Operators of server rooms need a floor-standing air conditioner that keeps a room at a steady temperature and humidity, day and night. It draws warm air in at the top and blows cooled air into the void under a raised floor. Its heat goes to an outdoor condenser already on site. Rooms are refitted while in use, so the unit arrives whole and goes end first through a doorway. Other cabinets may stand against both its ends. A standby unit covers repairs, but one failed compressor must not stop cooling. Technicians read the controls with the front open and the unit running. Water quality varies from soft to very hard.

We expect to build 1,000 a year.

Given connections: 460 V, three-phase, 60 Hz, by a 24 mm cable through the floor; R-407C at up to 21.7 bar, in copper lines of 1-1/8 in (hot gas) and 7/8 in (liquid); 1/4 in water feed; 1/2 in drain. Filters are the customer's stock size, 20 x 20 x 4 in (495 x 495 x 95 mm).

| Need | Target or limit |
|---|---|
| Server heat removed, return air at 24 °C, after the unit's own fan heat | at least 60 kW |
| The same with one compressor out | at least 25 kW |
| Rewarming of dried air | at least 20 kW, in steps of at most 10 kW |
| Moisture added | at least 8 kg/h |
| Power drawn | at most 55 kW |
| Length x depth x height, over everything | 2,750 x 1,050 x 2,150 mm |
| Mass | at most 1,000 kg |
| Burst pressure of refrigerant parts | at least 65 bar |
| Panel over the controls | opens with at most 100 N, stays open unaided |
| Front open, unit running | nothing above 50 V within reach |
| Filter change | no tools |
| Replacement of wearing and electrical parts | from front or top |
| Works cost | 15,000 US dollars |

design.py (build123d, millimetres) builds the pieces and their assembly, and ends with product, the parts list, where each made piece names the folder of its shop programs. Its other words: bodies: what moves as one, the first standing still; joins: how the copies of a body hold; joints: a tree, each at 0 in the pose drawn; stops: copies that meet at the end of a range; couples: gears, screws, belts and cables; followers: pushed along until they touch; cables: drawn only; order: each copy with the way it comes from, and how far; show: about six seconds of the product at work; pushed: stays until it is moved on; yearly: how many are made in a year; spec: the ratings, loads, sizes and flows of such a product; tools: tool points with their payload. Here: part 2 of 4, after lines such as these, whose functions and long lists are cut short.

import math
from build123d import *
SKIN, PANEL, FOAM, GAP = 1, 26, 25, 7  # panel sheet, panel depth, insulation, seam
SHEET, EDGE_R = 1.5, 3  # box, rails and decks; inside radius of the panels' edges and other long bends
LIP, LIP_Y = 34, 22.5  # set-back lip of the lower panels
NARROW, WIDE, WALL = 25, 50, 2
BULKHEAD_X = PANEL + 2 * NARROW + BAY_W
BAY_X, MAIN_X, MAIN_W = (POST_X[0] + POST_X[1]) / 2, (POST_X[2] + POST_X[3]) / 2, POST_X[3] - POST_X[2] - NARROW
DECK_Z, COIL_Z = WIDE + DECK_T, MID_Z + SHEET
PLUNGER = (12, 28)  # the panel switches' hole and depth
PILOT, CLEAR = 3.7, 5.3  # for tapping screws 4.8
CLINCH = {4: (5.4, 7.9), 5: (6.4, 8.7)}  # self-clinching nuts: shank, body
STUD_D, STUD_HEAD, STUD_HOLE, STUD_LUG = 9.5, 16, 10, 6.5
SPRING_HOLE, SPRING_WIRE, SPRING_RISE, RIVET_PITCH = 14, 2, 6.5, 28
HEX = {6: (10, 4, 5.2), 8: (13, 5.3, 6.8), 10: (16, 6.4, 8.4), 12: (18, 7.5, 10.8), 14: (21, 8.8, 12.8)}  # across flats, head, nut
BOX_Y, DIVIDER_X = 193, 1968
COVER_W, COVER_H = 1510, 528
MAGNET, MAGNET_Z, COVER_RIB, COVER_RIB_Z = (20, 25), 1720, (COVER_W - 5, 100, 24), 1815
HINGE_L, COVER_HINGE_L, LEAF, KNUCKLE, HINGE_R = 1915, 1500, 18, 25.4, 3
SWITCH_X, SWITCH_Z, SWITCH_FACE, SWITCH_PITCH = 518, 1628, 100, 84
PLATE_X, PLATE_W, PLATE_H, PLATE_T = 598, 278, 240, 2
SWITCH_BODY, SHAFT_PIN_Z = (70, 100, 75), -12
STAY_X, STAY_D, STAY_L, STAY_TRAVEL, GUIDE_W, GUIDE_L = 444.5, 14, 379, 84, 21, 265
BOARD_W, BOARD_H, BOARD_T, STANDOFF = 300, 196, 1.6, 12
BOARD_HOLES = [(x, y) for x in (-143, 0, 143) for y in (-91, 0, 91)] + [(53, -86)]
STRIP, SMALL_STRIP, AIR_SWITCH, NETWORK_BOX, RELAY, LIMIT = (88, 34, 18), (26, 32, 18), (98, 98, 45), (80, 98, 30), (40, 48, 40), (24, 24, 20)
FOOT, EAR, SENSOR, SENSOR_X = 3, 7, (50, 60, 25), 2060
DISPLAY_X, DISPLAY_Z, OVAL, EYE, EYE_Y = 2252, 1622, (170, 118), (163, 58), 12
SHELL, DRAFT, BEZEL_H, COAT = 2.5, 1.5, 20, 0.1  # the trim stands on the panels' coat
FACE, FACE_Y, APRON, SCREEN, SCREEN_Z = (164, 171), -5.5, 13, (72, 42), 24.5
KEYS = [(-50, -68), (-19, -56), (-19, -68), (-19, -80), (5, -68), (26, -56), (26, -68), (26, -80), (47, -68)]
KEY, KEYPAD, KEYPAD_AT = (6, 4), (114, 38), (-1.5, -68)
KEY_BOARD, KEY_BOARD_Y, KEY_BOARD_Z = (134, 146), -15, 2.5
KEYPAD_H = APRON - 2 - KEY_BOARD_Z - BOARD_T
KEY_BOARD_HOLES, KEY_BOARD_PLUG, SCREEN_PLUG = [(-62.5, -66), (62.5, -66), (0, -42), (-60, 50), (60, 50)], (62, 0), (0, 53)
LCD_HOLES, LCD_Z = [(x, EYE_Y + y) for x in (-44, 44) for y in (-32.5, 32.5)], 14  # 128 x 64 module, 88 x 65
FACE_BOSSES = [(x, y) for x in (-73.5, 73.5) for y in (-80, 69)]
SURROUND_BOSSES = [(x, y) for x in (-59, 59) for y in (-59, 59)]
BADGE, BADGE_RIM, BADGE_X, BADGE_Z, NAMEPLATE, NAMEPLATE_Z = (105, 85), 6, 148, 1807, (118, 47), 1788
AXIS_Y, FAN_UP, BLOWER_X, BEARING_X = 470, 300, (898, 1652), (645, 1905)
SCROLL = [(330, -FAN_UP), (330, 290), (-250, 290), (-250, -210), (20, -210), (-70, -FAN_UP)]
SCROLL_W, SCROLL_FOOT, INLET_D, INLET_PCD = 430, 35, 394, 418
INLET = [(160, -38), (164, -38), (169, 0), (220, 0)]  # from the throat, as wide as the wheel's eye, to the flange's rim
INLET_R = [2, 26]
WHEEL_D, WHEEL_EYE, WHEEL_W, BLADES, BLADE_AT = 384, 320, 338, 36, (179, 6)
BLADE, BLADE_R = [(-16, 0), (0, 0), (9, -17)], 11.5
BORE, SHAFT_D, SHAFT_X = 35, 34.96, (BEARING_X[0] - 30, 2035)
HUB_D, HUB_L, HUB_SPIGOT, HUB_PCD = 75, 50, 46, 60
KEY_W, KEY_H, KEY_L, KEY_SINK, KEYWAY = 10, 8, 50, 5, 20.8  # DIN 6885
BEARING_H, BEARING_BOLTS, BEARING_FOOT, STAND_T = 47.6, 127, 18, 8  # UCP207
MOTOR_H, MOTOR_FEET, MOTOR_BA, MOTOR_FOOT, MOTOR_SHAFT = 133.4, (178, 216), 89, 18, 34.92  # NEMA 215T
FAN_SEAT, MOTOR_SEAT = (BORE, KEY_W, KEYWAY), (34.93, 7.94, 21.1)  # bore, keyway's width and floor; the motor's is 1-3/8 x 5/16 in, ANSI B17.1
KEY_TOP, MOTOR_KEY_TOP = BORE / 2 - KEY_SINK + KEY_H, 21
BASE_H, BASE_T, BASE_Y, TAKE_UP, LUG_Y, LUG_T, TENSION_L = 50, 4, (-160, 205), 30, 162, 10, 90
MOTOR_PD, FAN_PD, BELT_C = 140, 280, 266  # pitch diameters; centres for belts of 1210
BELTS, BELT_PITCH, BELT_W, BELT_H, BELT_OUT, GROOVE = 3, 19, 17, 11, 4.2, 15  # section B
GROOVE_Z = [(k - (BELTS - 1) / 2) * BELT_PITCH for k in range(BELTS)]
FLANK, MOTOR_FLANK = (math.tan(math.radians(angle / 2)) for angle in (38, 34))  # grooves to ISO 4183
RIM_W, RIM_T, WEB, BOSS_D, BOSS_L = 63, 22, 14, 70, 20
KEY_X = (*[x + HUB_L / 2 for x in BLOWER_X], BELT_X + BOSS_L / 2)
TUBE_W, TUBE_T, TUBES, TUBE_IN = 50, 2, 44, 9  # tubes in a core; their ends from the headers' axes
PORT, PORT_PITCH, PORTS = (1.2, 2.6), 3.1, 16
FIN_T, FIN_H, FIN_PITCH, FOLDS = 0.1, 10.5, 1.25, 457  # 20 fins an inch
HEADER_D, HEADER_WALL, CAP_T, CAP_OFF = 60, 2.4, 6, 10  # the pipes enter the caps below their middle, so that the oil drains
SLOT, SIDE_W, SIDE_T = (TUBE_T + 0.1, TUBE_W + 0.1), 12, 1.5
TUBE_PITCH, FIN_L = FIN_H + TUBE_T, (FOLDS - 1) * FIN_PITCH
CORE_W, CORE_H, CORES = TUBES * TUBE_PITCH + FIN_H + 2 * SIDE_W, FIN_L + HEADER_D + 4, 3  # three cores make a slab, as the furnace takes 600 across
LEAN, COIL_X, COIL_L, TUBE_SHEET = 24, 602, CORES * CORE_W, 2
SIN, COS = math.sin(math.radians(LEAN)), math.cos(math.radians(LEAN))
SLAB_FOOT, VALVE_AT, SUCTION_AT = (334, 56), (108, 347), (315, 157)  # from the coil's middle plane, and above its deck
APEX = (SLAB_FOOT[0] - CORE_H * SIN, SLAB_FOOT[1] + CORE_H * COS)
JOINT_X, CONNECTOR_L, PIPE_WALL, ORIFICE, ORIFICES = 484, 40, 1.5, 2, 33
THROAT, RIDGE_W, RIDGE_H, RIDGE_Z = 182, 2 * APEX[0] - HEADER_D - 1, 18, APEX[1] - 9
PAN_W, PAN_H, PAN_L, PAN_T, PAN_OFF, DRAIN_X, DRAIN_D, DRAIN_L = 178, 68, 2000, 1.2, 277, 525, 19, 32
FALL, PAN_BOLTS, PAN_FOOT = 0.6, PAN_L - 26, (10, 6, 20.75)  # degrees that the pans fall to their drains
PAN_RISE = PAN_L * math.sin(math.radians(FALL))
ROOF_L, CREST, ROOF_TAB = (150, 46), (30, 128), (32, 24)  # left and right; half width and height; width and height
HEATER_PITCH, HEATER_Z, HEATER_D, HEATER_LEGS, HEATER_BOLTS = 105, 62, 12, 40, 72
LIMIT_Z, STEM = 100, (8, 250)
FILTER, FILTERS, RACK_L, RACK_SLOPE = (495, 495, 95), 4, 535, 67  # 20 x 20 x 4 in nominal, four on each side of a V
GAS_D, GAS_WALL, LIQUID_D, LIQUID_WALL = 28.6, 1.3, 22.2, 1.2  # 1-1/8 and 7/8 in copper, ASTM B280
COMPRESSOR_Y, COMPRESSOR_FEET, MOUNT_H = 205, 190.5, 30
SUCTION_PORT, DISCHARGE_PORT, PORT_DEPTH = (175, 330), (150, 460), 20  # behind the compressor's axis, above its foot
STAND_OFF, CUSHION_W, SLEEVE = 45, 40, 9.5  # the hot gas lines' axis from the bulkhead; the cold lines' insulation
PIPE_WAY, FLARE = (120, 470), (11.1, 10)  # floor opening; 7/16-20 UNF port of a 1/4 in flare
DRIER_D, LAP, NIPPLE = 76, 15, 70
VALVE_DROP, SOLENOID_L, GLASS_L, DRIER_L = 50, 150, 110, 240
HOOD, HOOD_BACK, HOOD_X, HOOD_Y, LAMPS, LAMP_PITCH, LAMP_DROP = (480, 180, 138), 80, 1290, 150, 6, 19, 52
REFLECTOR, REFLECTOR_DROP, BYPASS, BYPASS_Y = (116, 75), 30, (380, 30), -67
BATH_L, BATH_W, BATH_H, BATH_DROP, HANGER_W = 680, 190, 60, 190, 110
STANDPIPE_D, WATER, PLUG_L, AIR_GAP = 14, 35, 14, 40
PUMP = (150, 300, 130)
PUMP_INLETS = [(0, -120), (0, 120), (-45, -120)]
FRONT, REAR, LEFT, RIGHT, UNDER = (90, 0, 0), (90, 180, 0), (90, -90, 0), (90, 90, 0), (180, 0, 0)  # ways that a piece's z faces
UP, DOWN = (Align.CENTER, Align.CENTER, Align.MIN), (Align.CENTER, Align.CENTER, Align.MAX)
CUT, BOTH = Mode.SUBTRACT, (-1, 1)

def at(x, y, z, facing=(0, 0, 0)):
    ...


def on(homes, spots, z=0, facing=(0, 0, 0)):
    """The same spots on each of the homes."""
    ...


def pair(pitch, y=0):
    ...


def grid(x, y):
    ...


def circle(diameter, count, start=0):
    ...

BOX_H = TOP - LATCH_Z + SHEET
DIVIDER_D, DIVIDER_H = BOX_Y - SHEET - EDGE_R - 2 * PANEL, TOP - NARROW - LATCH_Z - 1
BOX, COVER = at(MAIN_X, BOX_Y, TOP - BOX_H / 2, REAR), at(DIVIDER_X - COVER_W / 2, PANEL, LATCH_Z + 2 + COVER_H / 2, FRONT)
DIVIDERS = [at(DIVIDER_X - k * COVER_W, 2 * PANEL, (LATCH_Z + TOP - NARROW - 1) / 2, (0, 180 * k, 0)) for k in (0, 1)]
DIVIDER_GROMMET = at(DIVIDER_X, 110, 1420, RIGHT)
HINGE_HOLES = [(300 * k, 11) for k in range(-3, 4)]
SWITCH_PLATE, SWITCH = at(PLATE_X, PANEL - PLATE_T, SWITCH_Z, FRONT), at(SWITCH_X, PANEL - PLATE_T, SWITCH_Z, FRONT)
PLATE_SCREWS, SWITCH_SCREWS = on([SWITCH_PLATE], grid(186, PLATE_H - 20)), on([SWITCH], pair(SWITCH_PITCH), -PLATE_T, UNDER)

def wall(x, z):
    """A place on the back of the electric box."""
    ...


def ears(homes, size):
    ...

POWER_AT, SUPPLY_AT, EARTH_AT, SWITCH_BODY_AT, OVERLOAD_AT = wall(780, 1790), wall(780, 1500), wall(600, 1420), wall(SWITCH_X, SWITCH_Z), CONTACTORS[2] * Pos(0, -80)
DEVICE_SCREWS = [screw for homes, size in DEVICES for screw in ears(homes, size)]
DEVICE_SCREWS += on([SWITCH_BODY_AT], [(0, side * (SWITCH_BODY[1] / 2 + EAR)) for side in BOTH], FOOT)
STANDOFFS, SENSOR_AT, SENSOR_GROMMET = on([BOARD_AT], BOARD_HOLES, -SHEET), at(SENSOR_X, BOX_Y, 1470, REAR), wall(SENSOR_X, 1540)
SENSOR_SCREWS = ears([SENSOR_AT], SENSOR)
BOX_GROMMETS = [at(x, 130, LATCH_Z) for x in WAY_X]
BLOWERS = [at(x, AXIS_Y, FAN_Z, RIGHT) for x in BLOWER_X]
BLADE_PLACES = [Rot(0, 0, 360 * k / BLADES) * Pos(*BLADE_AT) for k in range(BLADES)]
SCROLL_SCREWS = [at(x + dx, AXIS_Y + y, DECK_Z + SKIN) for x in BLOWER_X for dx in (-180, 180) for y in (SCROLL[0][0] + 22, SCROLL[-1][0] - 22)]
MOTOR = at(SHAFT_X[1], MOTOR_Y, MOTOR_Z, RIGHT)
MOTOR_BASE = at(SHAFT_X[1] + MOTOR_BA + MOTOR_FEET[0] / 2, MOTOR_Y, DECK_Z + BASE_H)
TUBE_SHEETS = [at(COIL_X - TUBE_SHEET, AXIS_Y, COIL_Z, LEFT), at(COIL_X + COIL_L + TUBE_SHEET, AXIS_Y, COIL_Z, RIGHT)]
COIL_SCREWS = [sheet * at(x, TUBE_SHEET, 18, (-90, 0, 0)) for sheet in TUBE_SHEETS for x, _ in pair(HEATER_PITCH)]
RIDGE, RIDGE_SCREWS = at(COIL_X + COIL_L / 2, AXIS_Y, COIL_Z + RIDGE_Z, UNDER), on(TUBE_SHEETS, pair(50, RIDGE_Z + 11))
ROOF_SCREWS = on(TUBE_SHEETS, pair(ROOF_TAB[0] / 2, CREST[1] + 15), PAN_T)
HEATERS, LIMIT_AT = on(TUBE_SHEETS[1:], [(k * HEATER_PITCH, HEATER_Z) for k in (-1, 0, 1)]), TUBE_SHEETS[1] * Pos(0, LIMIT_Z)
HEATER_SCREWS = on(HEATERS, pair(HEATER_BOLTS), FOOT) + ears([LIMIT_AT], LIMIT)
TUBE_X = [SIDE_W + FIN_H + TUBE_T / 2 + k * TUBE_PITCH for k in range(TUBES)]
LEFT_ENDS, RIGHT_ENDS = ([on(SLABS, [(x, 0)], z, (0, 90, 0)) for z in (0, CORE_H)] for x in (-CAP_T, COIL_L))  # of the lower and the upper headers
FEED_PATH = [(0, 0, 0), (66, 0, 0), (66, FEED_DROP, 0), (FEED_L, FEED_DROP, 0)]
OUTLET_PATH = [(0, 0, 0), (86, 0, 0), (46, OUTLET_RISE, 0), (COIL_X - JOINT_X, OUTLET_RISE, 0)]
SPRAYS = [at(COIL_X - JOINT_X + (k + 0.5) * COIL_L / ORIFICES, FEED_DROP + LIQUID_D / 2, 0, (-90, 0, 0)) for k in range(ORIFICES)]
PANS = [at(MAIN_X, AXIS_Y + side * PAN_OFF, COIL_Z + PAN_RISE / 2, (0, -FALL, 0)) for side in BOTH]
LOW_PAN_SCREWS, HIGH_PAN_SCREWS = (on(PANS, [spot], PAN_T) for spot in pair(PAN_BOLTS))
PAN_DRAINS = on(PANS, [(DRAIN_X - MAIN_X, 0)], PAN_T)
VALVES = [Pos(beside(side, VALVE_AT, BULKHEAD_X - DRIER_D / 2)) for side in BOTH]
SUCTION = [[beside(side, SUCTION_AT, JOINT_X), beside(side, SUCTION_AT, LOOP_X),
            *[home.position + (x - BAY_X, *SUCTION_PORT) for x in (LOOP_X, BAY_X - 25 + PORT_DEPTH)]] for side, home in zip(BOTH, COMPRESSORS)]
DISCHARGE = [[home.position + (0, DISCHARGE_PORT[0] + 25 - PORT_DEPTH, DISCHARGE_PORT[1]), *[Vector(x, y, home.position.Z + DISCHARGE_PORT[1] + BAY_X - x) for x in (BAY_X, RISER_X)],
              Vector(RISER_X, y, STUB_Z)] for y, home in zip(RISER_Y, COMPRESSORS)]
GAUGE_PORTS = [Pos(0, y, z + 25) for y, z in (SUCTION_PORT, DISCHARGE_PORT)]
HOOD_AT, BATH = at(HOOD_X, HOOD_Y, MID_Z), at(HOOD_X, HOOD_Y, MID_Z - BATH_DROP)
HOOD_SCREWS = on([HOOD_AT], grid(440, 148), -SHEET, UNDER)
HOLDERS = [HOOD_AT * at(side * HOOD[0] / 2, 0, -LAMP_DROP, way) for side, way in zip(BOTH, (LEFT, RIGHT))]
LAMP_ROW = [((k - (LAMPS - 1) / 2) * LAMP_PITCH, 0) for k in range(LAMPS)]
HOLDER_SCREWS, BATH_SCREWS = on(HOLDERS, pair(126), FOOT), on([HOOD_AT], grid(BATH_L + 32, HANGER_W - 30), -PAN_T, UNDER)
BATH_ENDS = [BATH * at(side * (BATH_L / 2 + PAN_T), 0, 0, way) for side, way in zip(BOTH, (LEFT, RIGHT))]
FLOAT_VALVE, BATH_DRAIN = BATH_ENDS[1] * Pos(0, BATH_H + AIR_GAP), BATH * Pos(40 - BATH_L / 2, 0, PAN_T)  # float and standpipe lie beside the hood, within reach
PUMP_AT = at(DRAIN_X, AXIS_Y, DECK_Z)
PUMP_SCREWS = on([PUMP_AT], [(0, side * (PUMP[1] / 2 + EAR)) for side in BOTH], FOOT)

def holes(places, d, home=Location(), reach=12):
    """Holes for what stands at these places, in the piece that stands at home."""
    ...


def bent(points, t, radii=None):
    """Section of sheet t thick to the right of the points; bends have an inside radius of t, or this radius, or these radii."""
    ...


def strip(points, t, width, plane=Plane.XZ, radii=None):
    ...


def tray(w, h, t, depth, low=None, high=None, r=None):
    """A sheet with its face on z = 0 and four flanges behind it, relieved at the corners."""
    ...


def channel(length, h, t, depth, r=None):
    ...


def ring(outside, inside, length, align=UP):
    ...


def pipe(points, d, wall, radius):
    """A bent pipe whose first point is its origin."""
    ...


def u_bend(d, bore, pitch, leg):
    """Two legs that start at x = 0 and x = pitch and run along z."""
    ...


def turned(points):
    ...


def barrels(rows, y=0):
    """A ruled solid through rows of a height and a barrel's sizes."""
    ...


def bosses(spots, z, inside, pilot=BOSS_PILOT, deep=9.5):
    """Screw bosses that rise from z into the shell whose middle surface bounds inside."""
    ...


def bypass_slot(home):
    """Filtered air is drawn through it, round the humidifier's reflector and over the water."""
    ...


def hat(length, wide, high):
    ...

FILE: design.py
def face_body(inset=0):
    i = inset
    with BuildPart() as body:
        with BuildSketch(Plane((0, FACE_Y, 0))):
            RectangleRounded(FACE[0] - 2 * i, FACE[1] - 2 * i, 12 - i)
        extrude(amount=APRON - i, taper=DRAFT)
        add(barrels([(8, 162 - 2 * i, 50.5 - i, EYE[1] - i), (24 - i / 2, 160 - 2 * i, 49.5 - i, EYE[1] - 1 - i), (33 - i, 142 - i, 36 - i / 2, 46 - i / 2)], EYE_Y))  # brow
        add(barrels([(SCREEN_Z - i, SCREEN[0] + 3, SCREEN[1] / 2 + 1, SCREEN[1] / 2 + 1.5), (33 - i, 130, 30, 39)], EYE_Y), mode=CUT)  # dish round the screen
    return body.part

def make_display_face():
    middle = face_body(1)
    with BuildPart() as face:
        add(face_body())
        add(face_body(2), mode=CUT)
        add(bosses(FACE_BOSSES, 0, middle))
        add(bosses(KEY_BOARD_HOLES, KEY_BOARD_Z + BOARD_T, middle, deep=14))
        add(bosses(LCD_HOLES, LCD_Z, middle, 1.8, 9))
        with BuildSketch():
            with Locations((0, EYE_Y)):
                Rectangle(*SCREEN)
            with Locations(*KEYS):
                Ellipse(KEY[0] + 0.4, KEY[1] + 0.4)
        extrude(amount=SCREEN_Z, mode=CUT)
    return face.part


def keypad_body(inset=0):
    with BuildPart() as body:
        with BuildSketch(Plane((*KEYPAD_AT, 0))):
            RectangleRounded(KEYPAD[0] - 2 * inset, KEYPAD[1] - 2 * inset, 3 - inset)
        extrude(amount=KEYPAD_H - inset)
    return body.part


def make_keypad():
    with BuildPart() as keypad:
        add(keypad_body())
        add(keypad_body(1.5), mode=CUT)
        with BuildSketch(Plane.XY.offset(KEYPAD_H)):
            with Locations(*KEYS):
                Ellipse(*KEY)
        extrude(amount=5)
        fillet(keypad.edges().group_by(Axis.Z)[-1], 1.5)
    return keypad.part


def board(w, h, spots, y=0):
    with BuildPart() as piece:
        with Locations((0, y)):
            Box(w, h, BOARD_T, align=UP)
        with Locations(*spots):
            Hole(1.6)
    return piece.part


def make_display_board():
    return board(*KEY_BOARD, KEY_BOARD_HOLES, KEY_BOARD_Y)


def make_control_board():
    return board(BOARD_W, BOARD_H, BOARD_HOLES)

def surround_body(inset=0):
    i = inset
    with BuildPart() as body:
        add(barrels([(0, 143 - 2 * i, 68 - i, 82 - i, 4), (8 - i / 2, 141 - 2 * i, 67 - i, 81 - i, 4), (15 - i, 135 - 1.5 * i, 63 - i, 76 - i, 3)]))
        add(barrels([(0, 102 + 2 * i, 51 + i, 51.3 + i), (7 - i / 2, 103 + 2 * i, 51.5 + i, 52 + i), (15 - i, 117 + i, 56 + i / 2, 68 + i / 2)]), mode=CUT)
    return body.part


def make_switch_surround():
    with BuildPart() as surround:
        add(surround_body())
        add(surround_body(2), mode=CUT)
        add(bosses(SURROUND_BOSSES, 0, surround_body(1), deep=13))
    return surround.part


def make_badge_frame():
    with BuildPart() as frame:
        with BuildSketch():
            RectangleRounded(*BADGE, 2)
        extrude(amount=3.5, taper=5)
        with BuildSketch(Plane.XY.offset(3.5)):
            Rectangle(BADGE[0] - 2 * BADGE_RIM + 1, BADGE[1] - 2 * BADGE_RIM + 1)
        extrude(amount=-1.5, taper=5, mode=CUT)
    return frame.part


def make_badge_insert():
    with BuildPart() as insert:
        Box(BADGE[0] - 2 * BADGE_RIM, BADGE[1] - 2 * BADGE_RIM, 1, align=UP)
    return insert.part


def make_nameplate():
    with BuildPart() as plate:
        with BuildSketch():
            RectangleRounded(*NAMEPLATE, 3)
        extrude(amount=3.5, taper=5)
        fillet(plate.edges().group_by(Axis.Z)[-1], 1)
    return plate.part


# ---------------------------------------------------------------- Electric box


def make_electric_box():
    with BuildPart() as box:
        add(tray(MAIN_W, BOX_H, SHEET, BOX_Y - PANEL - WIDE, r=EDGE_R))
        holes(DEVICE_SCREWS + SENSOR_SCREWS, PILOT, BOX)
        holes([SENSOR_GROMMET], 8, BOX)
        holes(STANDOFFS, 4.2, BOX)
        holes(BOX_GROMMETS, 40, BOX)
        holes([wall(divider.position.X, divider.position.Z + z) for divider in DIVIDERS for z in (-200, 0, 200)], 4.2, BOX)  # for plug welds
    return box.part


def make_left_divider():
    """A side wall of the power bay; the cover shuts against its flange."""
    return strip([(0, DIVIDER_D), (0, 0), (-20, 0)], SHEET, DIVIDER_H, Plane.XY)


def make_divider():
    """Behind the hinge rail it reaches the box's roof; the 24 V leads pass through it."""
    with BuildPart() as divider:
        add(make_left_divider())
        with Locations((0, DIVIDER_D, DIVIDER_H / 2)):
            Box(SHEET, DIVIDER_D - NARROW, NARROW - 1, align=(Align.MAX, Align.MAX, Align.MIN))
        holes([DIVIDER_GROMMET], 40, DIVIDERS[0])
    return divider.part


def make_cover_rib():
    """With the cover it makes a closed section, so that the interlock at the left holds the right corner too."""
    return hat(*COVER_RIB)

def make_power_cover():
    with BuildPart() as cover:
        add(tray(COVER_W, COVER_H, SKIN, PANEL))
        with Locations(COVER.inverse() * SWITCH):
            Box(110, 130, 10, mode=CUT)
        holes(PLATE_SCREWS, CLINCH[4][0], COVER)
    return cover.part


def make_switch_plate():
    with BuildPart() as plate:
        with BuildSketch():
            RectangleRounded(PLATE_W, PLATE_H, 4)
        extrude(amount=-PLATE_T)
        holes(PLATE_SCREWS, 4.5, SWITCH_PLATE)
        holes(SWITCH_SCREWS, CLEAR, SWITCH_PLATE)
        holes([SWITCH], 34, SWITCH_PLATE)
    return plate.part


# ---------------------------------------------------------------- Blowers and drive


def make_scroll():
    (rear, foot), front = SCROLL[0], SCROLL[-1][0]
    with BuildPart() as scroll:
        add(strip([(rear + SCROLL_FOOT, foot), *SCROLL, (front - SCROLL_FOOT, foot)], SKIN, SCROLL_W, Plane.XY, [SKIN, 305, 265, 225, 10, SKIN]))
        holes(SCROLL_SCREWS, CLEAR, BLOWERS[0])
    return scroll.part


def make_scroll_side():
    with BuildPart() as side:
        with BuildSketch() as outline:
            Polygon((340, -FAN_UP), (340, 300), (-260, 300), (-260, -FAN_UP), align=None)
            fillet(outline.vertices().group_by(Axis.Y)[-1], 275)
            Circle(INLET_D / 2, mode=CUT)
            with Locations(*circle(INLET_PCD, 4, 45)):
                Circle(PILOT / 2, mode=CUT)
        extrude(amount=SHEET / 2, both=True)
    return side.part


def make_inlet_ring():
    with BuildPart() as inlet:
        with BuildSketch(Plane.XZ):
            add(bent(INLET[::-1], SKIN, INLET_R[::-1]))
        revolve(axis=Axis.Z)
        holes(on([Location()], circle(INLET_PCD, 4, 45)), CLEAR)
    return inlet.part


def make_blade():
    return strip(BLADE, SKIN, WHEEL_W, Plane.XY, [BLADE_R])


def wheel_plate(bore, bolts=()):
    """The blades pass through its slots, which centre it."""
    with BuildSketch() as slot:
        add(bent(BLADE, SKIN, [BLADE_R]))
        offset(amount=0.15, kind=Kind.INTERSECTION)
    with BuildPart() as plate:
        with BuildSketch():
            Circle(WHEEL_D / 2)
            Circle(bore / 2, mode=CUT)
            with Locations(*BLADE_PLACES):
                add(slot.sketch, mode=CUT)
        extrude(amount=-SHEET)
        if bolts:
            holes(on([Location()], bolts), 6.6)
    return plate.part


def make_wheel_disc():
    return wheel_plate(HUB_SPIGOT + 0.2, circle(HUB_PCD, 4, 45))


def make_wheel_ring():
    return wheel_plate(WHEEL_EYE)


def keyed_bore(bore, width, floor, screw_z):
    """Bore, keyway toward +y, and the tapped hole of the set screw over the key."""
    Hole(bore / 2)
    Box(width, floor, 4 * RIM_W, align=(Align.CENTER, Align.MIN, Align.CENTER), mode=CUT)
    with Locations(at(0, 0, screw_z, (-90, 0, 0))):
        Cylinder(4, HUB_D / 2 + 1, align=UP, mode=CUT)


def make_wheel_hub():
    with BuildPart() as hub:
        Cylinder(HUB_D / 2, HUB_L, align=UP)
        Cylinder(HUB_SPIGOT / 2, 3, align=DOWN)
        keyed_bore(*FAN_SEAT, 32)
        with Locations(*circle(HUB_PCD, 4, 45)):
            Cylinder(3, 14, align=UP, mode=CUT)
            Cylinder(2.5, 18, align=UP, mode=CUT)
    return hub.part


def make_fan_shaft():
    with BuildPart() as shaft:
        Cylinder(SHAFT_D / 2, SHAFT_X[1] - SHAFT_X[0], rotation=(0, 90, 0), align=UP)
        with BuildSketch(Plane.XY.offset(BORE / 2 - KEY_SINK)):
            with Locations(*[(x - SHAFT_X[0], 0) for x in KEY_X]):
                SlotOverall(KEY_L + 0.4, KEY_W)
        extrude(amount=KEY_SINK, mode=CUT)
    return shaft.part


def sheave_blank(pitch_d, stock=0):
    """The casting, with this much stock on the faces that are turned; the pockets have draft."""
    rim, half, hub, inner = pitch_d / 2 + BELT_OUT + stock, RIM_W / 2 + stock, BOSS_D / 2, pitch_d / 2 + BELT_OUT - RIM_T
    lean = stock * 0.4
    with BuildPart() as blank:
        with BuildSketch(Plane.XZ) as section:
            Polygon((0, -half), (hub - 1, -half), (hub + 1, -WEB / 2), (inner - 2, -WEB / 2), (inner, -half), (rim, -half), (rim + lean, 0), (rim, half), (inner, half), (inner - 2, WEB / 2),
                    (hub + 4, WEB / 2), (hub + 3, half), (hub + stock + lean / 2, half), (hub + stock, half + BOSS_L), (0, half + BOSS_L), align=None)
            fillet(section.vertices().filter_by(lambda v: abs(abs(v.Y) - WEB / 2) < 0.01), 4)
        revolve(axis=Axis.Z)
    return blank.part


def sheave(pitch_d, flank, seat):
    rim, root = pitch_d / 2 + BELT_OUT, BELT_W / 2 - GROOVE * flank
    with BuildPart() as piece:
        add(sheave_blank(pitch_d))
        with Locations(*[(0, 0, z) for z in GROOVE_Z]):
            add(turned([(rim, -BELT_W / 2), (rim, BELT_W / 2), (rim - GROOVE, root), (rim - GROOVE, -root)]), mode=CUT)
        keyed_bore(*seat, (RIM_W + BOSS_L) / 2)
    return piece.part


def make_fan_sheave():
    return sheave(FAN_PD, FLANK, FAN_SEAT)


def make_motor_sheave():
    return sheave(MOTOR_PD, MOTOR_FLANK, MOTOR_SEAT)


def make_bearing_stand():
    top = FAN_UP - BEARING_H
    with BuildPart() as stand:
        add(strip([(-225, STAND_T), (-175, STAND_T), (-100, top), (100, top), (175, STAND_T), (225, STAND_T)], STAND_T, 60, radii=12))
        holes(on([Location()], pair(BEARING_BOLTS), top), 15.5)
    return stand.part


def make_motor_base():
    with BuildPart() as base:
        add(strip([(BASE_Y[0], -BASE_H), (BASE_Y[0], 0), (BASE_Y[1], 0), (BASE_Y[1], -BASE_H)], BASE_T, 250, Plane.YZ, 5))
        with BuildSketch():
            with Locations(*grid(*MOTOR_FEET)):
                SlotCenterToCenter(2 * TAKE_UP, 11, rotation=90)  # the motor slides in to fit the belts, and out to tension them
        extrude(amount=-BASE_T, mode=CUT)
    return base.part


def make_tension_lug():
    with BuildPart() as lug:
        with Locations((0, 3)):
            Box(50, 30, LUG_T, align=DOWN)
        Hole(5)
    return lug.part


# ---------------------------------------------------------------- Coil, pans and lines


def make_fin():
    """A strip folded to a square wave, whose crests lie on the tubes."""
    upper, lower = ([(k * FIN_PITCH - side * (-1) ** k * FIN_T / 2, z) for k in range(FOLDS) for z in heights[::(-1) ** k]]
                    for side, heights in ((1, (FIN_T, FIN_H)), (-1, (0, FIN_H - FIN_T))))
    with BuildPart() as fin:
        with BuildSketch(Plane.XZ):
            Polygon(*lower, *upper[::-1], align=None)
        extrude(amount=-TUBE_W)
    return fin.part


def make_side_plate():
    """It stops short of the headers, and leaves room for the torch that joins them."""
    return channel(FIN_L - 40, TUBE_W + 4 * SIDE_T, SIDE_T, SIDE_W)


def make_header():
    lip = math.sqrt((HEADER_D / 2 - HEADER_WALL) ** 2 - (SLOT[1] / 2) ** 2)
    with BuildPart() as header:
        add(ring(HEADER_D, HEADER_D - 2 * HEADER_WALL, CORE_W))
        with BuildSketch(*[Plane.XY.offset(x) for x in TUBE_X]):
            Polygon((0, 0), (3 * lip, -1.5 * SLOT[1]), (3 * lip, 1.5 * SLOT[1]), align=None)
        extrude(amount=SLOT[0] / 2, both=True, mode=CUT)
    return header.part


def make_header_cap(pipe_d=0):
    with BuildPart() as cap:
        Cylinder(HEADER_D / 2, CAP_T, align=UP)
        if pipe_d:
            holes([Pos(CAP_OFF, 0)], pipe_d + 0.2)
    return cap.part


def make_feed_cap():
    return make_header_cap(LIQUID_D)


def make_outlet_cap():
    return make_header_cap(GAS_D)


def make_feed_pipe():
    """It runs through the lower header, and its orifices share the flow evenly among the tubes."""
    with BuildPart() as feed:
        add(pipe(FEED_PATH, LIQUID_D, PIPE_WALL, 2 * LIQUID_D))
        holes(SPRAYS, ORIFICE, reach=2 * PIPE_WALL)
    return feed.part


def make_feed_plug():
    with BuildPart() as plug:
        Cylinder(LIQUID_D / 2 - 0.5, 3, align=UP)
    return plug.part


def make_outlet_pipe():
    return pipe(OUTLET_PATH, GAS_D, PIPE_WALL, 2 * GAS_D)


def make_tube_sheet():
    """The slabs hang in it by their upper headers, and their lower ones lean on it."""
    (y, z), inner, floor, reach = SLAB_FOOT, PAN_OFF - PAN_W / 2 + 5, 23, TUBE_W / 2 + 2
    half = [(THROAT, 10), (THROAT, PAN_H), (inner, PAN_H), (inner, floor), (y - 15, floor), (y, z), (y + reach * COS, z + reach * SIN), (APEX[0] + 28, APEX[1] + 34)]
    with BuildPart() as sheet:
        with BuildSketch():
            Polygon(*half, *[(-x, y) for x, y in half[::-1]], align=None)
            with Locations(*[(k * HEATER_PITCH, HEATER_Z) for k in (-1, 0, 1)]):
                SlotCenterToCenter(HEATER_LEGS, HEATER_D + 1, mode=CUT)
        extrude(amount=-TUBE_SHEET)
        add(strip([(TUBE_SHEET, 30), (TUBE_SHEET, 0), (12, 0)], TUBE_SHEET, 2 * THROAT, Plane.YZ))
        holes(RIGHT_ENDS[0] + RIGHT_ENDS[1], HEADER_D + 0.4, TUBE_SHEETS[1])
        holes(COIL_SCREWS + RIDGE_SCREWS, CLEAR, TUBE_SHEETS[1])
        holes(HEATER_SCREWS + ROOF_SCREWS, PILOT, TUBE_SHEETS[1])
        holes([LIMIT_AT], STEM[0] + 1, TUBE_SHEETS[1])
    return sheet.part


def make_ridge_cap():
    with BuildPart() as cap:
        add(tray(COIL_L, RIDGE_W, SKIN, RIDGE_H, r=EDGE_R))
        holes(RIDGE_SCREWS, PILOT, RIDGE)
    return cap.part


def make_drain_pan():
    """Its floor falls to the drain; its rim is level, and keeps the air from passing under the slab."""
    with BuildPart() as pan:
        add(channel(PAN_L, PAN_W, PAN_T, PAN_H + 5, EDGE_R).rotate(Axis.X, 180))
        split(bisect_by=Plane(PANS[0].inverse() * Pos(0, 0, COIL_Z + PAN_H)), keep=Keep.BOTTOM)
        holes(LOW_PAN_SCREWS + HIGH_PAN_SCREWS, CLEAR, PANS[0])
        holes(PAN_DRAINS, DRAIN_D + 0.1, PANS[0])
    return pan.part


def make_pan_foot():
    return ring(*PAN_FOOT, DOWN)


def drip_roof(length):
    """It lies on both pans' rims, under the coil's bare ends and over the heaters' terminals, and sheds their drips into the pans."""
    (half, top), (tab, high), rim = CREST, ROOF_TAB, PAN_OFF - PAN_W / 2 + PAN_T
    eave = PAN_H - 6 * (top - PAN_H) / (rim - half)
    with BuildPart() as roof:
        add(strip([(rim + 6, eave), (half, top), (-half, top), (-rim - 6, eave)], PAN_T, length, Plane.XY.offset(length / 2), EDGE_R))
        with Locations((0, top)):
            Box(tab + 4, 4 * PAN_T, 5, align=UP, mode=CUT)
        add(strip([(top + high, 0), (top, 0), (top, 10)], PAN_T, tab, Plane.YZ))
        holes(ROOF_SCREWS, CLEAR, TUBE_SHEETS[1], 3)
    return roof.part


def make_left_drip_roof():
    return drip_roof(ROOF_L[0])


def make_right_drip_roof():
    return drip_roof(ROOF_L[1])


def make_pan_end():
    with BuildPart() as end:
        with BuildSketch(Plane.YZ) as outline:
            Rectangle(PAN_W - 2 * PAN_T, round(PAN_H - PAN_RISE - 5), align=(Align.CENTER, Align.MIN))
            fillet(outline.vertices().group_by(Axis.Y)[0], EDGE_R)
        extrude(amount=PAN_T / 2, both=True)
    return end.part


def make_drain_stub():
    return ring(DRAIN_D, DRAIN_D - 2, DRAIN_L, DOWN)


def make_lower_suction_line():
    return pipe(SUCTION[0], GAS_D, GAS_WALL, 2 * GAS_D)


def make_upper_suction_line():
    return pipe(SUCTION[1], GAS_D, GAS_WALL, 2 * GAS_D)


def make_lower_hot_gas_line():
    return pipe(DISCHARGE[0], GAS_D, GAS_WALL, 2 * GAS_D)


def make_upper_hot_gas_line():
    return pipe(DISCHARGE[1], GAS_D, GAS_WALL, 2 * GAS_D)


def liquid_line(length):
    return ring(LIQUID_D, LIQUID_D - 2 * LIQUID_WALL, length, DOWN)


def make_nipple():
    return liquid_line(NIPPLE)


def make_liquid_stub():
    return liquid_line(180)


def make_valve_tail():
    return liquid_line(JOINT_X - VALVES[0].position.X - LAP)

# ---------------------------------------------------------------- Humidifier


def make_lamp_hood():
    """Its front and ends reach down into the pan, so that the lamps shine on nothing but metal and water; the damp air leaves at the back."""
    with BuildPart() as hood:
        add(tray(*HOOD[:2], SHEET, HOOD[2], high=[HOOD_BACK]))
        bypass_slot(HOOD_AT)
        holes(on(HOLDERS, LAMP_ROW), 14, HOOD_AT)
        holes(HOLDER_SCREWS, PILOT, HOOD_AT)
        holes(HOOD_SCREWS, CLEAR, HOOD_AT)
    return hood.part


def make_reflector():
    return channel(HOOD[0] - 2 * SHEET, REFLECTOR[0], SKIN, REFLECTOR[1], EDGE_R)


def make_water_pan():
    with BuildPart() as pan:
        add(channel(BATH_L, BATH_W, PAN_T, BATH_H).rotate(Axis.X, 180))
        holes([BATH_DRAIN], DRAIN_D + 0.1, BATH)
    return pan.part


def water_pan_end(valve):
    with BuildPart() as end:
        with Locations((0, (BATH_H - 3) / 2)):
            Box(BATH_W + 4, BATH_H + 3, PAN_T, align=DOWN)
        add(strip([(0, 0), (BATH_DROP - PAN_T, 0), (BATH_DROP - PAN_T, 26)], PAN_T, HANGER_W, Plane.YZ))  # it hangs from the deck
        holes(BATH_SCREWS, CLEAR, BATH_ENDS[1])
        if valve:
            holes([FLOAT_VALVE], 12.5, BATH_ENDS[1])
    return end.part


def make_water_pan_end():
    return water_pan_end(False)


def make_valve_pan_end():
    return water_pan_end(True)


def make_standpipe():
    """It sets the level, and is pulled out of the drain to empty the pan."""
    return ring(STANDPIPE_D, STANDPIPE_D - 2, WATER + PLUG_L, DOWN)


# ---------------------------------------------------------------- Bought parts


def make_tapping_screw(d=4.8, length=13):
    with BuildPart() as screw:
        add(turned([(0, -length), (0.1 * d, -length), (d / 2, 0.8 * d - length), (d / 2, 0), (0.95 * d, 0), (0.95 * d, 0.48 * d), (0.6 * d, 0.83 * d), (0, 0.83 * d)]))
        with Locations((0, 0, 0.83 * d)):
            Box(d, d / 5, 0.8 * d, mode=CUT)
            Box(d / 5, d, 0.8 * d, mode=CUT)
    return screw.part


def make_pan_screw(d, length):
    return turned([(0, -length), (d / 2, -length), (d / 2, 0), (0.93 * d, 0), (0.93 * d, 0.4 * d), (0.55 * d, 0.78 * d), (0, 0.78 * d)])


def hexagon(flats, height, mode=Mode.ADD, z=0):
    with BuildSketch(Plane.XY.offset(z)) as outline:
        RegularPolygon(flats / 2, 6, major_radius=False)
    extrude(outline.sketch, amount=height, mode=mode)


def make_bolt(d, length):
    with BuildPart() as bolt:
        hexagon(*HEX[d][:2])
        Cylinder(d / 2, length, align=DOWN)
    return bolt.part


def make_nut(d):
    with BuildPart() as nut:
        hexagon(HEX[d][0], HEX[d][2])
        Hole(d / 2)
    return nut.part


def make_lock_nut(d):
    """With its nylon collar."""
    with BuildPart() as nut:
        add(make_nut(d))
        Cylinder(0.4 * HEX[d][0], HEX[d][2] + 0.3 * d, align=UP)
        Hole(d / 2)
    return nut.part


def make_clinch_nut(d):
    shank, body = CLINCH[d]
    return turned([(d / 2, -0.9), (shank / 2, -0.9), (shank / 2, 0), (body / 2, 0), (body / 2, 2), (d / 2, 2)])

def make_set_screw(length):
    with BuildPart() as screw:
        Cylinder(4, length, align=DOWN)
        hexagon(4, -4, CUT)
    return screw.part


def make_rivet():
    return turned([(0, 1.8), (1.6, 1.3), (2.6, 0), (1.5, 0), (1.5, -3.5), (2.6, -3.5), (1.6, -4.8), (0, -5.3)])


def make_stud(y):
    """Quarter-turn stud whose head bears at y; its bayonet slots hook the spring's wire."""
    wire = y - PANEL - SPRING_RISE
    with BuildPart() as stud:
        Cylinder(STUD_HEAD / 2, 6, align=UP)
        fillet(stud.edges().group_by(Axis.Z)[-1], 2)
        Cylinder(STUD_D / 2, 5 - wire, align=DOWN)
        Box(STUD_LUG, 2, SKIN, align=(Align.MIN, Align.CENTER, Align.MAX))
        hexagon(6, 4.5, CUT, 1.5)
        add(ring(STUD_HEAD, 8, 1.05, DOWN).moved(Pos(0, 0, -SKIN - 0.3)), mode=CUT)  # the clip's groove
        with BuildSketch(Plane.XY.offset(wire - SPRING_WIRE / 2)):
            Circle(STUD_D)
            with PolarLocations(0, 2):
                with Locations((SPRING_WIRE / 2, SPRING_WIRE / 2)):
                    Rectangle(STUD_D, STUD_D, align=Align.MIN, mode=CUT)
        extrude(amount=SPRING_WIRE + 0.8, mode=CUT)
        with Locations((0, 0, wire)):
            Box(SPRING_WIRE + 1, STUD_HEAD, 10, align=DOWN, mode=CUT)
    return stud.part


def make_stud_spring():
    eye, low = RIVET_PITCH / 2, -SHEET - SPRING_WIRE / 2
    arch = [(2.5 - eye, 0, low - 0.3), (-8, 0, -SPRING_RISE - 0.4), (8, 0, -SPRING_RISE - 0.4), (eye - 2.5, 0, low - 0.3)]
    with BuildPart() as spring:
        add(pipe(arch, SPRING_WIRE, 0, 2).moved(Pos(arch[0])))
        with Locations(*[(x, 0, low) for x in (-eye, eye)]):
            Cylinder(4, SPRING_WIRE)
            Cylinder(1.55, 8, mode=CUT)
            with Locations((0, 0, -SPRING_WIRE / 2)):
                Cylinder(2.7, 4, align=DOWN, mode=CUT)
    return spring.part


def make_clip():
    with BuildPart() as clip:
        add(ring(16, 8, 1))
        Box(6.7, 10, 2, align=(Align.CENTER, Align.MIN, Align.CENTER), mode=CUT)
    return clip.part


def make_hinge_leaf(length, side):
    """Leaf of a piano hinge, open flat on z = 0; the leaf toward +y holds the pin and takes the screws."""
    count = round(length / KNUCKLE)
    with BuildPart() as leaf:
        with Locations((0, side * LEAF / 2)):
            Box(length, LEAF, SHEET, align=UP)
        with Locations(at(0, 0, HINGE_R, (0, 90, 0))):
            Cylinder(HINGE_R, length)
        with Locations(*[((k + 0.5) * length / count - length / 2, 0, HINGE_R) for k in range(side > 0, count, 2)]):
            Box(length / count + 0.2, 2 * HINGE_R + 0.6, 2 * HINGE_R + 1, mode=CUT)
        with Locations(at(0, 0, HINGE_R, (0, 90, 0))):
            Cylinder(1.5, length) if side > 0 else Cylinder(1.53, length, mode=CUT)
        if side > 0:
            holes(on([Location()], HINGE_HOLES), CLEAR)
    return leaf.part


def make_weld_stud():
    """Its wide flange is the bare seat of the lead's eye."""
    return turned([(0, 0), (7, 0), (7, 1), (3, 1), (3, 12), (0, 12)])


def make_gland():
    with BuildPart() as gland:
        hexagon(45, 8.6)
        hexagon(45, 16, z=14)
        add(turned([(12, -9), (20, -9), (20, 32), (16, 36), (12, 36)]))
        Hole(12)
    return gland.part


def make_gland_nut():
    with BuildPart() as nut:
        hexagon(46, 5)
        Hole(20)
    return nut.part


def make_gasket(x, y, z):
    with BuildPart() as tape:
        Box(x, y, z)
    return tape.part


def make_grommet(hole, bore, t):
    seat, flange, lip = hole / 2, hole / 2 + min(3, hole / 6), hole / 2 + min(1.5, hole / 12)
    return turned([(bore / 2, 2), (flange, 2), (flange, 0), (seat, 0), (seat, -t), (lip, -t), (seat, -t - 2), (bore / 2, -t - 2)])


def make_panel_switch():
    """Its plunger is drawn as the lower panel's lip holds it in."""
    seat, tip = PLUNGER[0] / 2, PANEL - LIP_Y - SKIN
    return turned([(0, -PLUNGER[1]), (seat, -PLUNGER[1]), (seat, -SHEET - 2), (seat + 0.5, -SHEET), (seat, -SHEET), (seat, 0), (seat + 2, 0), (seat + 2, 1.2), (3, 1.2), (3, tip), (0, tip)])


def make_stay_grip():
    return turned([(STAY_D / 2 - 0.2, 0), (8.5, 0), (8.5, 30), (7, 32), (0, 32), (0, 30), (STAY_D / 2 - 0.2, 30)])


def make_lcd():
    with BuildPart() as lcd:
        with Locations((0, EYE_Y)):
            Box(93, 70, BOARD_T, align=DOWN)
            Box(83, 50, 7.6, align=UP)
        with Locations(*LCD_HOLES):
            Hole(1.5)
    return lcd.part


def device(size, poles=0, round_body=False):
    """A body on a foot with two screw holes, and a screw terminal at both ends of each pole."""
    w, h, d = size
    with BuildPart() as piece:
        Box(w + 4 * EAR, min(h, 40), FOOT, align=UP)
        Cylinder(w / 2, d, align=UP) if round_body else Box(w, h, d, align=UP)
        holes(ears([Location()], size), CLEAR)
        if poles:
            with Locations((0, 0, d)):
                with GridLocations(w / poles, 0.7 * h, poles, 2):
                    Box(w / poles - 3, h / 4, 8, mode=CUT)
        else:
            chamfer(piece.edges().group_by(Axis.Z)[-1], min(d / 6, 5))
    return piece.part


def make_disconnect_body():
    w, h, d = SWITCH_BODY
    with BuildPart() as body:
        Box(30, h + 4 * EAR, FOOT, align=UP)
        Box(w, h, d, align=UP)
        with Locations((0, 0, d)):
            Cylinder(5.1, 40, align=DOWN, mode=CUT)
            with GridLocations(w / 3, 0.7 * h, 3, 2):
                Box(w / 3 - 3, h / 4, 8, mode=CUT)
        holes(DEVICE_SCREWS[-2:], CLEAR, SWITCH_BODY_AT)
    return body.part


def make_disconnect_shaft():
    """It reaches from the switch to the handle, whose fork takes its cross pin."""
    with BuildPart() as shaft:
        with Locations((0, 0, SHAFT_PIN_Z)):
            Cylinder(2, 22, rotation=FRONT)
        with Locations((0, 0, SHAFT_PIN_Z + 3.5)):
            Cylinder(5, BOX_Y - PANEL - SWITCH_BODY[2] + 30, align=DOWN)
    return shaft.part


def make_disconnect_base():
    """The shaft's cross pin passes the slot in its cup only at off, so the cover is locked at on."""
    with BuildPart() as base:
        with BuildSketch():
            RectangleRounded(120, 125, 10)
        extrude(amount=5, taper=20)
        with BuildSketch():
            RectangleRounded(SWITCH_FACE - 2, SWITCH_FACE - 2, 6)
        extrude(amount=18)
        fillet(base.edges().group_by(Axis.Z)[-1], 2)
        Hole(5.1)
        Cylinder(16, 18, align=DOWN)
        Cylinder(13.5, 16, align=DOWN, mode=CUT)
        with Locations((0, 0, -15)):
            Box(12, 25, 4, align=DOWN, mode=CUT)
        holes(SWITCH_SCREWS, 5, SWITCH)
        with Locations((0, 0, 18)):
            with PolarLocations(32, 2, 90, 180):
                Box(10, 1.5, 1, mode=CUT)  # on and off marks
    return base.part


def make_disconnect_handle():
    with BuildPart() as handle:
        with Locations((0, 0, 18.1)):
            Cone(21, 19, 7, align=UP)
            Cylinder(5, 20, align=DOWN)
        with Locations((0, 0, -0.1)):
            Cylinder(12, 15.4, align=DOWN)
        with Locations((0, 0, -6)):
            Box(5, 30, 12, align=DOWN, mode=CUT)
            Cylinder(6.5, 12, align=DOWN, mode=CUT)
        with BuildSketch(Plane.XY.offset(19)):
            with Locations((12, 0)):
                SlotOverall(62, 18)
        extrude(amount=26, taper=4)
        fillet(handle.edges().group_by(Axis.Z)[-1], 3)
    return handle.part


def make_filter():
    w, h, d = FILTER
    with BuildPart() as piece:
        Box(w, h, d, align=UP)
        chamfer(piece.edges().filter_by(Axis.X), 3)
        Box(w - 30, h - 30, d, align=UP, mode=CUT)
        pleats = [((k / 20 - 0.5) * (w - 28), 5 + k % 2 * (d - 20)) for k in range(21)]
        with BuildSketch(Plane.XZ):
            Polygon(*pleats, *[(x, z + 8) for x, z in pleats[::-1]], align=None)
        extrude(amount=h / 2 - 14, both=True)
    return piece.part


def make_pillow_block():
    with BuildPart() as block:
        with BuildSketch():
            RectangleRounded(167, 48, 14)
            with Locations(*pair(BEARING_BOLTS)):
                SlotOverall(21, 17, mode=CUT)
        extrude(amount=BEARING_FOOT)
        Box(91, 33, BEARING_H, align=UP)
        with Locations(at(0, 0, BEARING_H, FRONT)):
            Cylinder(45.5, 33)
            Cylinder(23.05, 33, mode=CUT)
            Cylinder(28.05, 20.1, mode=CUT)
    return block.part


def make_bearing_ring():
    with BuildPart() as inner:
        add(turned([(BORE / 2, -17.5), (23, -17.5), (23, -10), (28, -10), (28, 10), (23, 10), (23, 25.4), (BORE / 2, 25.4)]))
        holes([at(0, 23, 21, REAR)], 8, reach=10)
    return inner.part


def make_motor():
    with BuildPart() as motor:
        add(turned([(17.5, 2), (50, 2), (60, 20), (120, 35), (124, 50), (124, 320), (120, 335), (70, 365), (0, 365), (0, 100), (17.5, 100)]))
        with Locations((0, -MOTOR_H, MOTOR_BA + MOTOR_FEET[0] / 2)):
            Box(MOTOR_FEET[1] + 44, MOTOR_FOOT, MOTOR_FEET[0] + 40, align=(Align.CENTER, Align.MIN, Align.CENTER))
            Box(150, 50, MOTOR_FEET[0] - 40, align=(Align.CENTER, Align.MIN, Align.CENTER))
        with Locations((0, 140, 180)):
            Box(110, 60, 110)  # terminal box
        holes(on([MOTOR_BASE], grid(*MOTOR_FEET)), 10.5, MOTOR, MOTOR_FOOT)
        with Locations(*[MOTOR.inverse() * place for place in on([MOTOR_BASE], grid(*MOTOR_FEET), MOTOR_FOOT)]):
            Cylinder(16, 300, align=UP, mode=CUT)  # room for a socket
    return motor.part


def make_motor_shaft():
    with BuildPart() as shaft:
        with Locations((0, 0, 99)):
            Cylinder(MOTOR_SHAFT / 2, 185, align=DOWN)
        with Locations((0, MOTOR_KEY_TOP, -40)):
            Box(MOTOR_SEAT[1] - 0.02, MOTOR_SEAT[1], 70, align=(Align.CENTER, Align.MAX, Align.CENTER))
    return shaft.part


def make_key():
    with BuildPart() as key:
        with BuildSketch():
            SlotOverall(KEY_L, KEY_W)
        extrude(amount=KEY_H)
    return key.part


def make_belt():
    a = math.asin((MOTOR_PD - FAN_PD) / 2 / BELT_C)
    way = Vector(math.sin(a), math.cos(a))
    small, large = way * (MOTOR_PD / 2), way * (FAN_PD / 2) + (BELT_C, 0)
    low = BELT_W / 2 - BELT_H * FLANK
    with BuildPart() as belt:
        with BuildLine() as pitch_line:
            Line(small, large)
            ThreePointArc(large, (BELT_C + FAN_PD / 2, 0), (large.X, -large.Y))
            Line((large.X, -large.Y), (small.X, -small.Y))
            ThreePointArc((small.X, -small.Y), (-MOTOR_PD / 2, 0), small)
        with BuildSketch(Plane(small, x_dir=way, z_dir=large - small)):
            Polygon((BELT_OUT, -BELT_W / 2), (BELT_OUT, BELT_W / 2), (BELT_OUT - BELT_H, low), (BELT_OUT - BELT_H, -low), align=None)
        sweep(path=pitch_line.wire())
    return belt.part


def make_compressor():
    with BuildPart() as compressor:
        with Locations((0, 0, 6)):
            Cylinder(115, 514, align=UP)
        fillet(compressor.edges(), 45)
        with BuildSketch():
            RectangleRounded(240, 240, 25)
            with Locations(*grid(COMPRESSOR_FEET, COMPRESSOR_FEET)):
                Circle(5, mode=CUT)
        extrude(amount=6)
        with Locations((0, -130, 330)):
            Box(120, 60, 130)  # terminal box
        with Locations((0, -130, 430)):
            Box(40, 50, 45)  # unloader's coil
        with Locations(*GAUGE_PORTS):
            Cylinder(FLARE[0] / 2, FLARE[1], align=UP)
        for (y, z), way in ((SUCTION_PORT, LEFT), (DISCHARGE_PORT, REAR)):  # service valves
            with Locations(at(0, y, z, FRONT)):
                Cylinder(18, y - 80, align=UP)
                Box(50, 50, 50)
            with Locations(at(0, y, z, way) * Pos(0, 0, 25)):
                Cylinder(GAS_D / 2 + 0.05, PORT_DEPTH, align=DOWN, mode=CUT)
                Cylinder(13, 40, align=DOWN, mode=CUT)
    return compressor.part


def make_pressure_switch():
    with BuildPart() as switch:
        hexagon(16, 14)
        with Locations((0, 0, 14)):
            Cylinder(15, 40, align=UP)
        Cylinder(FLARE[0] / 2, FLARE[1] + 2, align=UP, mode=CUT)
    return switch.part


def make_mount():
    return turned([(0, -23), (4, -23), (4, 0), (20, 0), (20, MOUNT_H), (4, MOUNT_H), (4, MOUNT_H + 23), (0, MOUNT_H + 23)])


def sockets(length):
    """An open passage down the axis, with a brazing socket at each end."""
    Cylinder(9.5, length, align=DOWN, mode=CUT)
    with Locations((0, 0, 0), (0, 0, -length)):
        Cylinder(LIQUID_D / 2 + 0.05, 2 * LAP, mode=CUT)


def make_expansion_valve():
    with BuildPart() as valve:
        add(turned([(0, -VALVE_DROP), (13, -VALVE_DROP), (13, -25), (18, -20), (18, 25), (10, 40), (30, 46), (30, 54), (8, 62), (0, 62)]))
        with Locations(at(0, 0, 0, RIGHT)):
            Cylinder(13, 2 * LAP, align=UP)
        with Locations(at(0, 0, 32, LEFT)):
            Cylinder(4.5, 30, align=UP)  # port of the external equaliser
        for way, reach in ((RIGHT, 2 * LAP), (UNDER, VALVE_DROP)):
            with Locations(at(0, 0, 0, way) * Pos(0, 0, reach)):
                Cylinder(LIQUID_D / 2 + 0.05, LAP, align=DOWN, mode=CUT)
                Cylinder(7, reach + 7, align=DOWN, mode=CUT)
    return valve.part


def make_valve_jacket():
    with BuildPart() as jacket:
        add(ring(36 + 2 * SLEEVE, 36, 40, Align.CENTER))
        with Locations(at(0, 0, 0, RIGHT)):
            Cylinder(13, 2 * LAP, align=UP, mode=CUT)
    return jacket.part


def make_sleeve(d):
    """Insulation of a cold line, from the bulkhead's grommet to the connector, which lies over the pans."""
    return ring(d + 2 * SLEEVE, d, JOINT_X - CONNECTOR_L / 2 - BULKHEAD_X - SKIN - 2, DOWN).moved(Pos(0, 0, -SKIN - 2))


def make_bay_sleeve(points):
    return pipe(points, GAS_D + 2 * SLEEVE, SLEEVE, 2 * GAS_D)


def make_solenoid_valve():
    with BuildPart() as valve:
        Cylinder(13, SOLENOID_L, align=DOWN)
        with Locations(at(0, 0, -SOLENOID_L / 2, LEFT)):
            Box(36, 50, 40)
            Cylinder(9, 35, align=UP)
            with Locations((0, 0, 30)):
                Box(42, 46, 40, align=UP)  # coil
        sockets(SOLENOID_L)
    return valve.part


def make_sight_glass():
    with BuildPart() as glass:
        Cylinder(13, GLASS_L, align=DOWN)
        with Locations(at(0, 0, -GLASS_L / 2, FRONT)):
            Cylinder(17, 44)
        sockets(GLASS_L)
    return glass.part


def make_drier():
    r = DRIER_D / 2
    with BuildPart() as drier:
        add(turned([(0, 0), (13, 0), (13, -30), (r, -50), (r, 50 - DRIER_L), (13, 30 - DRIER_L), (13, -DRIER_L), (0, -DRIER_L)]))
        sockets(DRIER_L)
    return drier.part


def arch(d, rise):
    with BuildPart() as piece:
        Box(d, 20, rise, align=UP)
        with Locations(at(0, 0, rise, FRONT)):
            Cylinder(d / 2, 20)
        split(bisect_by=Plane.XY)
    return piece.part


def make_strap(d, rise):
    with BuildPart() as strap:
        Box(d + 44, 20, SHEET, align=UP)
        add(arch(d + 2 * SHEET, rise))
        add(arch(d, rise), mode=CUT)
        holes(on([Location()], pair(d + 28)), CLEAR, reach=2)
    return strap.part


def make_cushion():
    with BuildPart() as cushion:
        add(arch(CUSHION_W, STAND_OFF))
        holes([at(0, 0, STAND_OFF, FRONT)], GAS_D - 0.4)
    return cushion.part


def make_flat_tube():
    with BuildPart() as flat:
        with BuildSketch():
            Rectangle(TUBE_T, TUBE_W)
            with Locations(*[(0, (k - (PORTS - 1) / 2) * PORT_PITCH) for k in range(PORTS)]):
                Rectangle(*PORT, mode=CUT)
        extrude(amount=CORE_H - 2 * TUBE_IN)
    return flat.part


def make_connector(d):
    return ring(d + 7, d, CONNECTOR_L, Align.CENTER).rotate(Axis.Y, 90)

def make_heater():
    with BuildPart() as heater:
        add(u_bend(HEATER_D, 0, HEATER_LEGS, -COIL_L - 30).moved(Pos(-HEATER_LEGS / 2, 0)))
        Box(90, 30, FOOT, align=UP)
        with Locations(*pair(HEATER_LEGS)):
            Cylinder(7, 25, align=UP)  # terminals
        holes(on([Location()], pair(HEATER_BOLTS)), CLEAR)
    return heater.part


def make_reheat_limit():
    """Its stem reaches in over the elements."""
    with BuildPart() as limit:
        add(device(LIMIT, round_body=True))
        Cylinder(STEM[0] / 2, STEM[1], align=DOWN)
    return limit.part


def make_standpipe_seal():
    bore, seat = STANDPIPE_D / 2 - 0.1, DRAIN_D / 2 - 0.8
    return turned([(bore, -PLUG_L), (seat - 0.5, -PLUG_L), (seat, 3 - PLUG_L), (seat, 0), (12, 0), (12, 2), (bore, 2)])


def make_lamp():
    end = HOOD[0] / 2 + 12
    return turned([(0, -end), (6, -end), (6, 25 - end), (5, 25 - end), (5, end - 25), (6, end - 25), (6, end), (0, end)])


def make_lamp_holder():
    with BuildPart() as holder:
        Box(140, 24, FOOT, align=UP)
        Box(114, 24, 20, align=UP)
        holes(on([Location()], LAMP_ROW), 12.2)
        holes(on([Location()], pair(126)), CLEAR)
    return holder.part


def make_float_valve():
    with BuildPart() as valve:
        add(turned([(2, 30), (6, 30), (6, -PAN_T), (11, -PAN_T), (11, -35), (0, -35), (0, -20), (2, -20)]))
        with Locations(at(0, 0, -28, FRONT)):
            Cylinder(2, BATH_H + AIR_GAP - WATER, align=UP)
        with Locations((0, WATER - BATH_H - AIR_GAP, -45)):
            Box(60, 30, 50)
    return valve.part


def make_pump():
    with BuildPart() as pump:
        with BuildSketch():
            RectangleRounded(*PUMP[:2], 12)
        extrude(amount=PUMP[2])
        Box(40, PUMP[1] + 4 * EAR, FOOT, align=UP)
        with Locations((0, 0, PUMP[2])):
            Cylinder(55, 120, align=UP)  # motor
            with Locations((45, 120)):
                Cylinder(6.35, 40, align=UP)  # outlet for 1/2 in tube
        holes(on([Location()], PUMP_INLETS, PUMP[2]), 25, reach=60)
        holes(PUMP_SCREWS, CLEAR, PUMP_AT)
    return pump.part


def make_hose(points):
    return pipe(points, DRAIN_D + 6, 3.5, 60)


# ---------------------------------------------------------------- Assembly


def copies(piece, places, *shift):
    return [place * Location(*shift) * piece if shift else place * piece for place in places]


if __name__ == "__main__":
    screw, small_screw, nut8 = make_tapping_screw(), make_tapping_screw(2.9, 9.5), make_lock_nut(8)
    clinch_nut = make_clinch_nut(5)
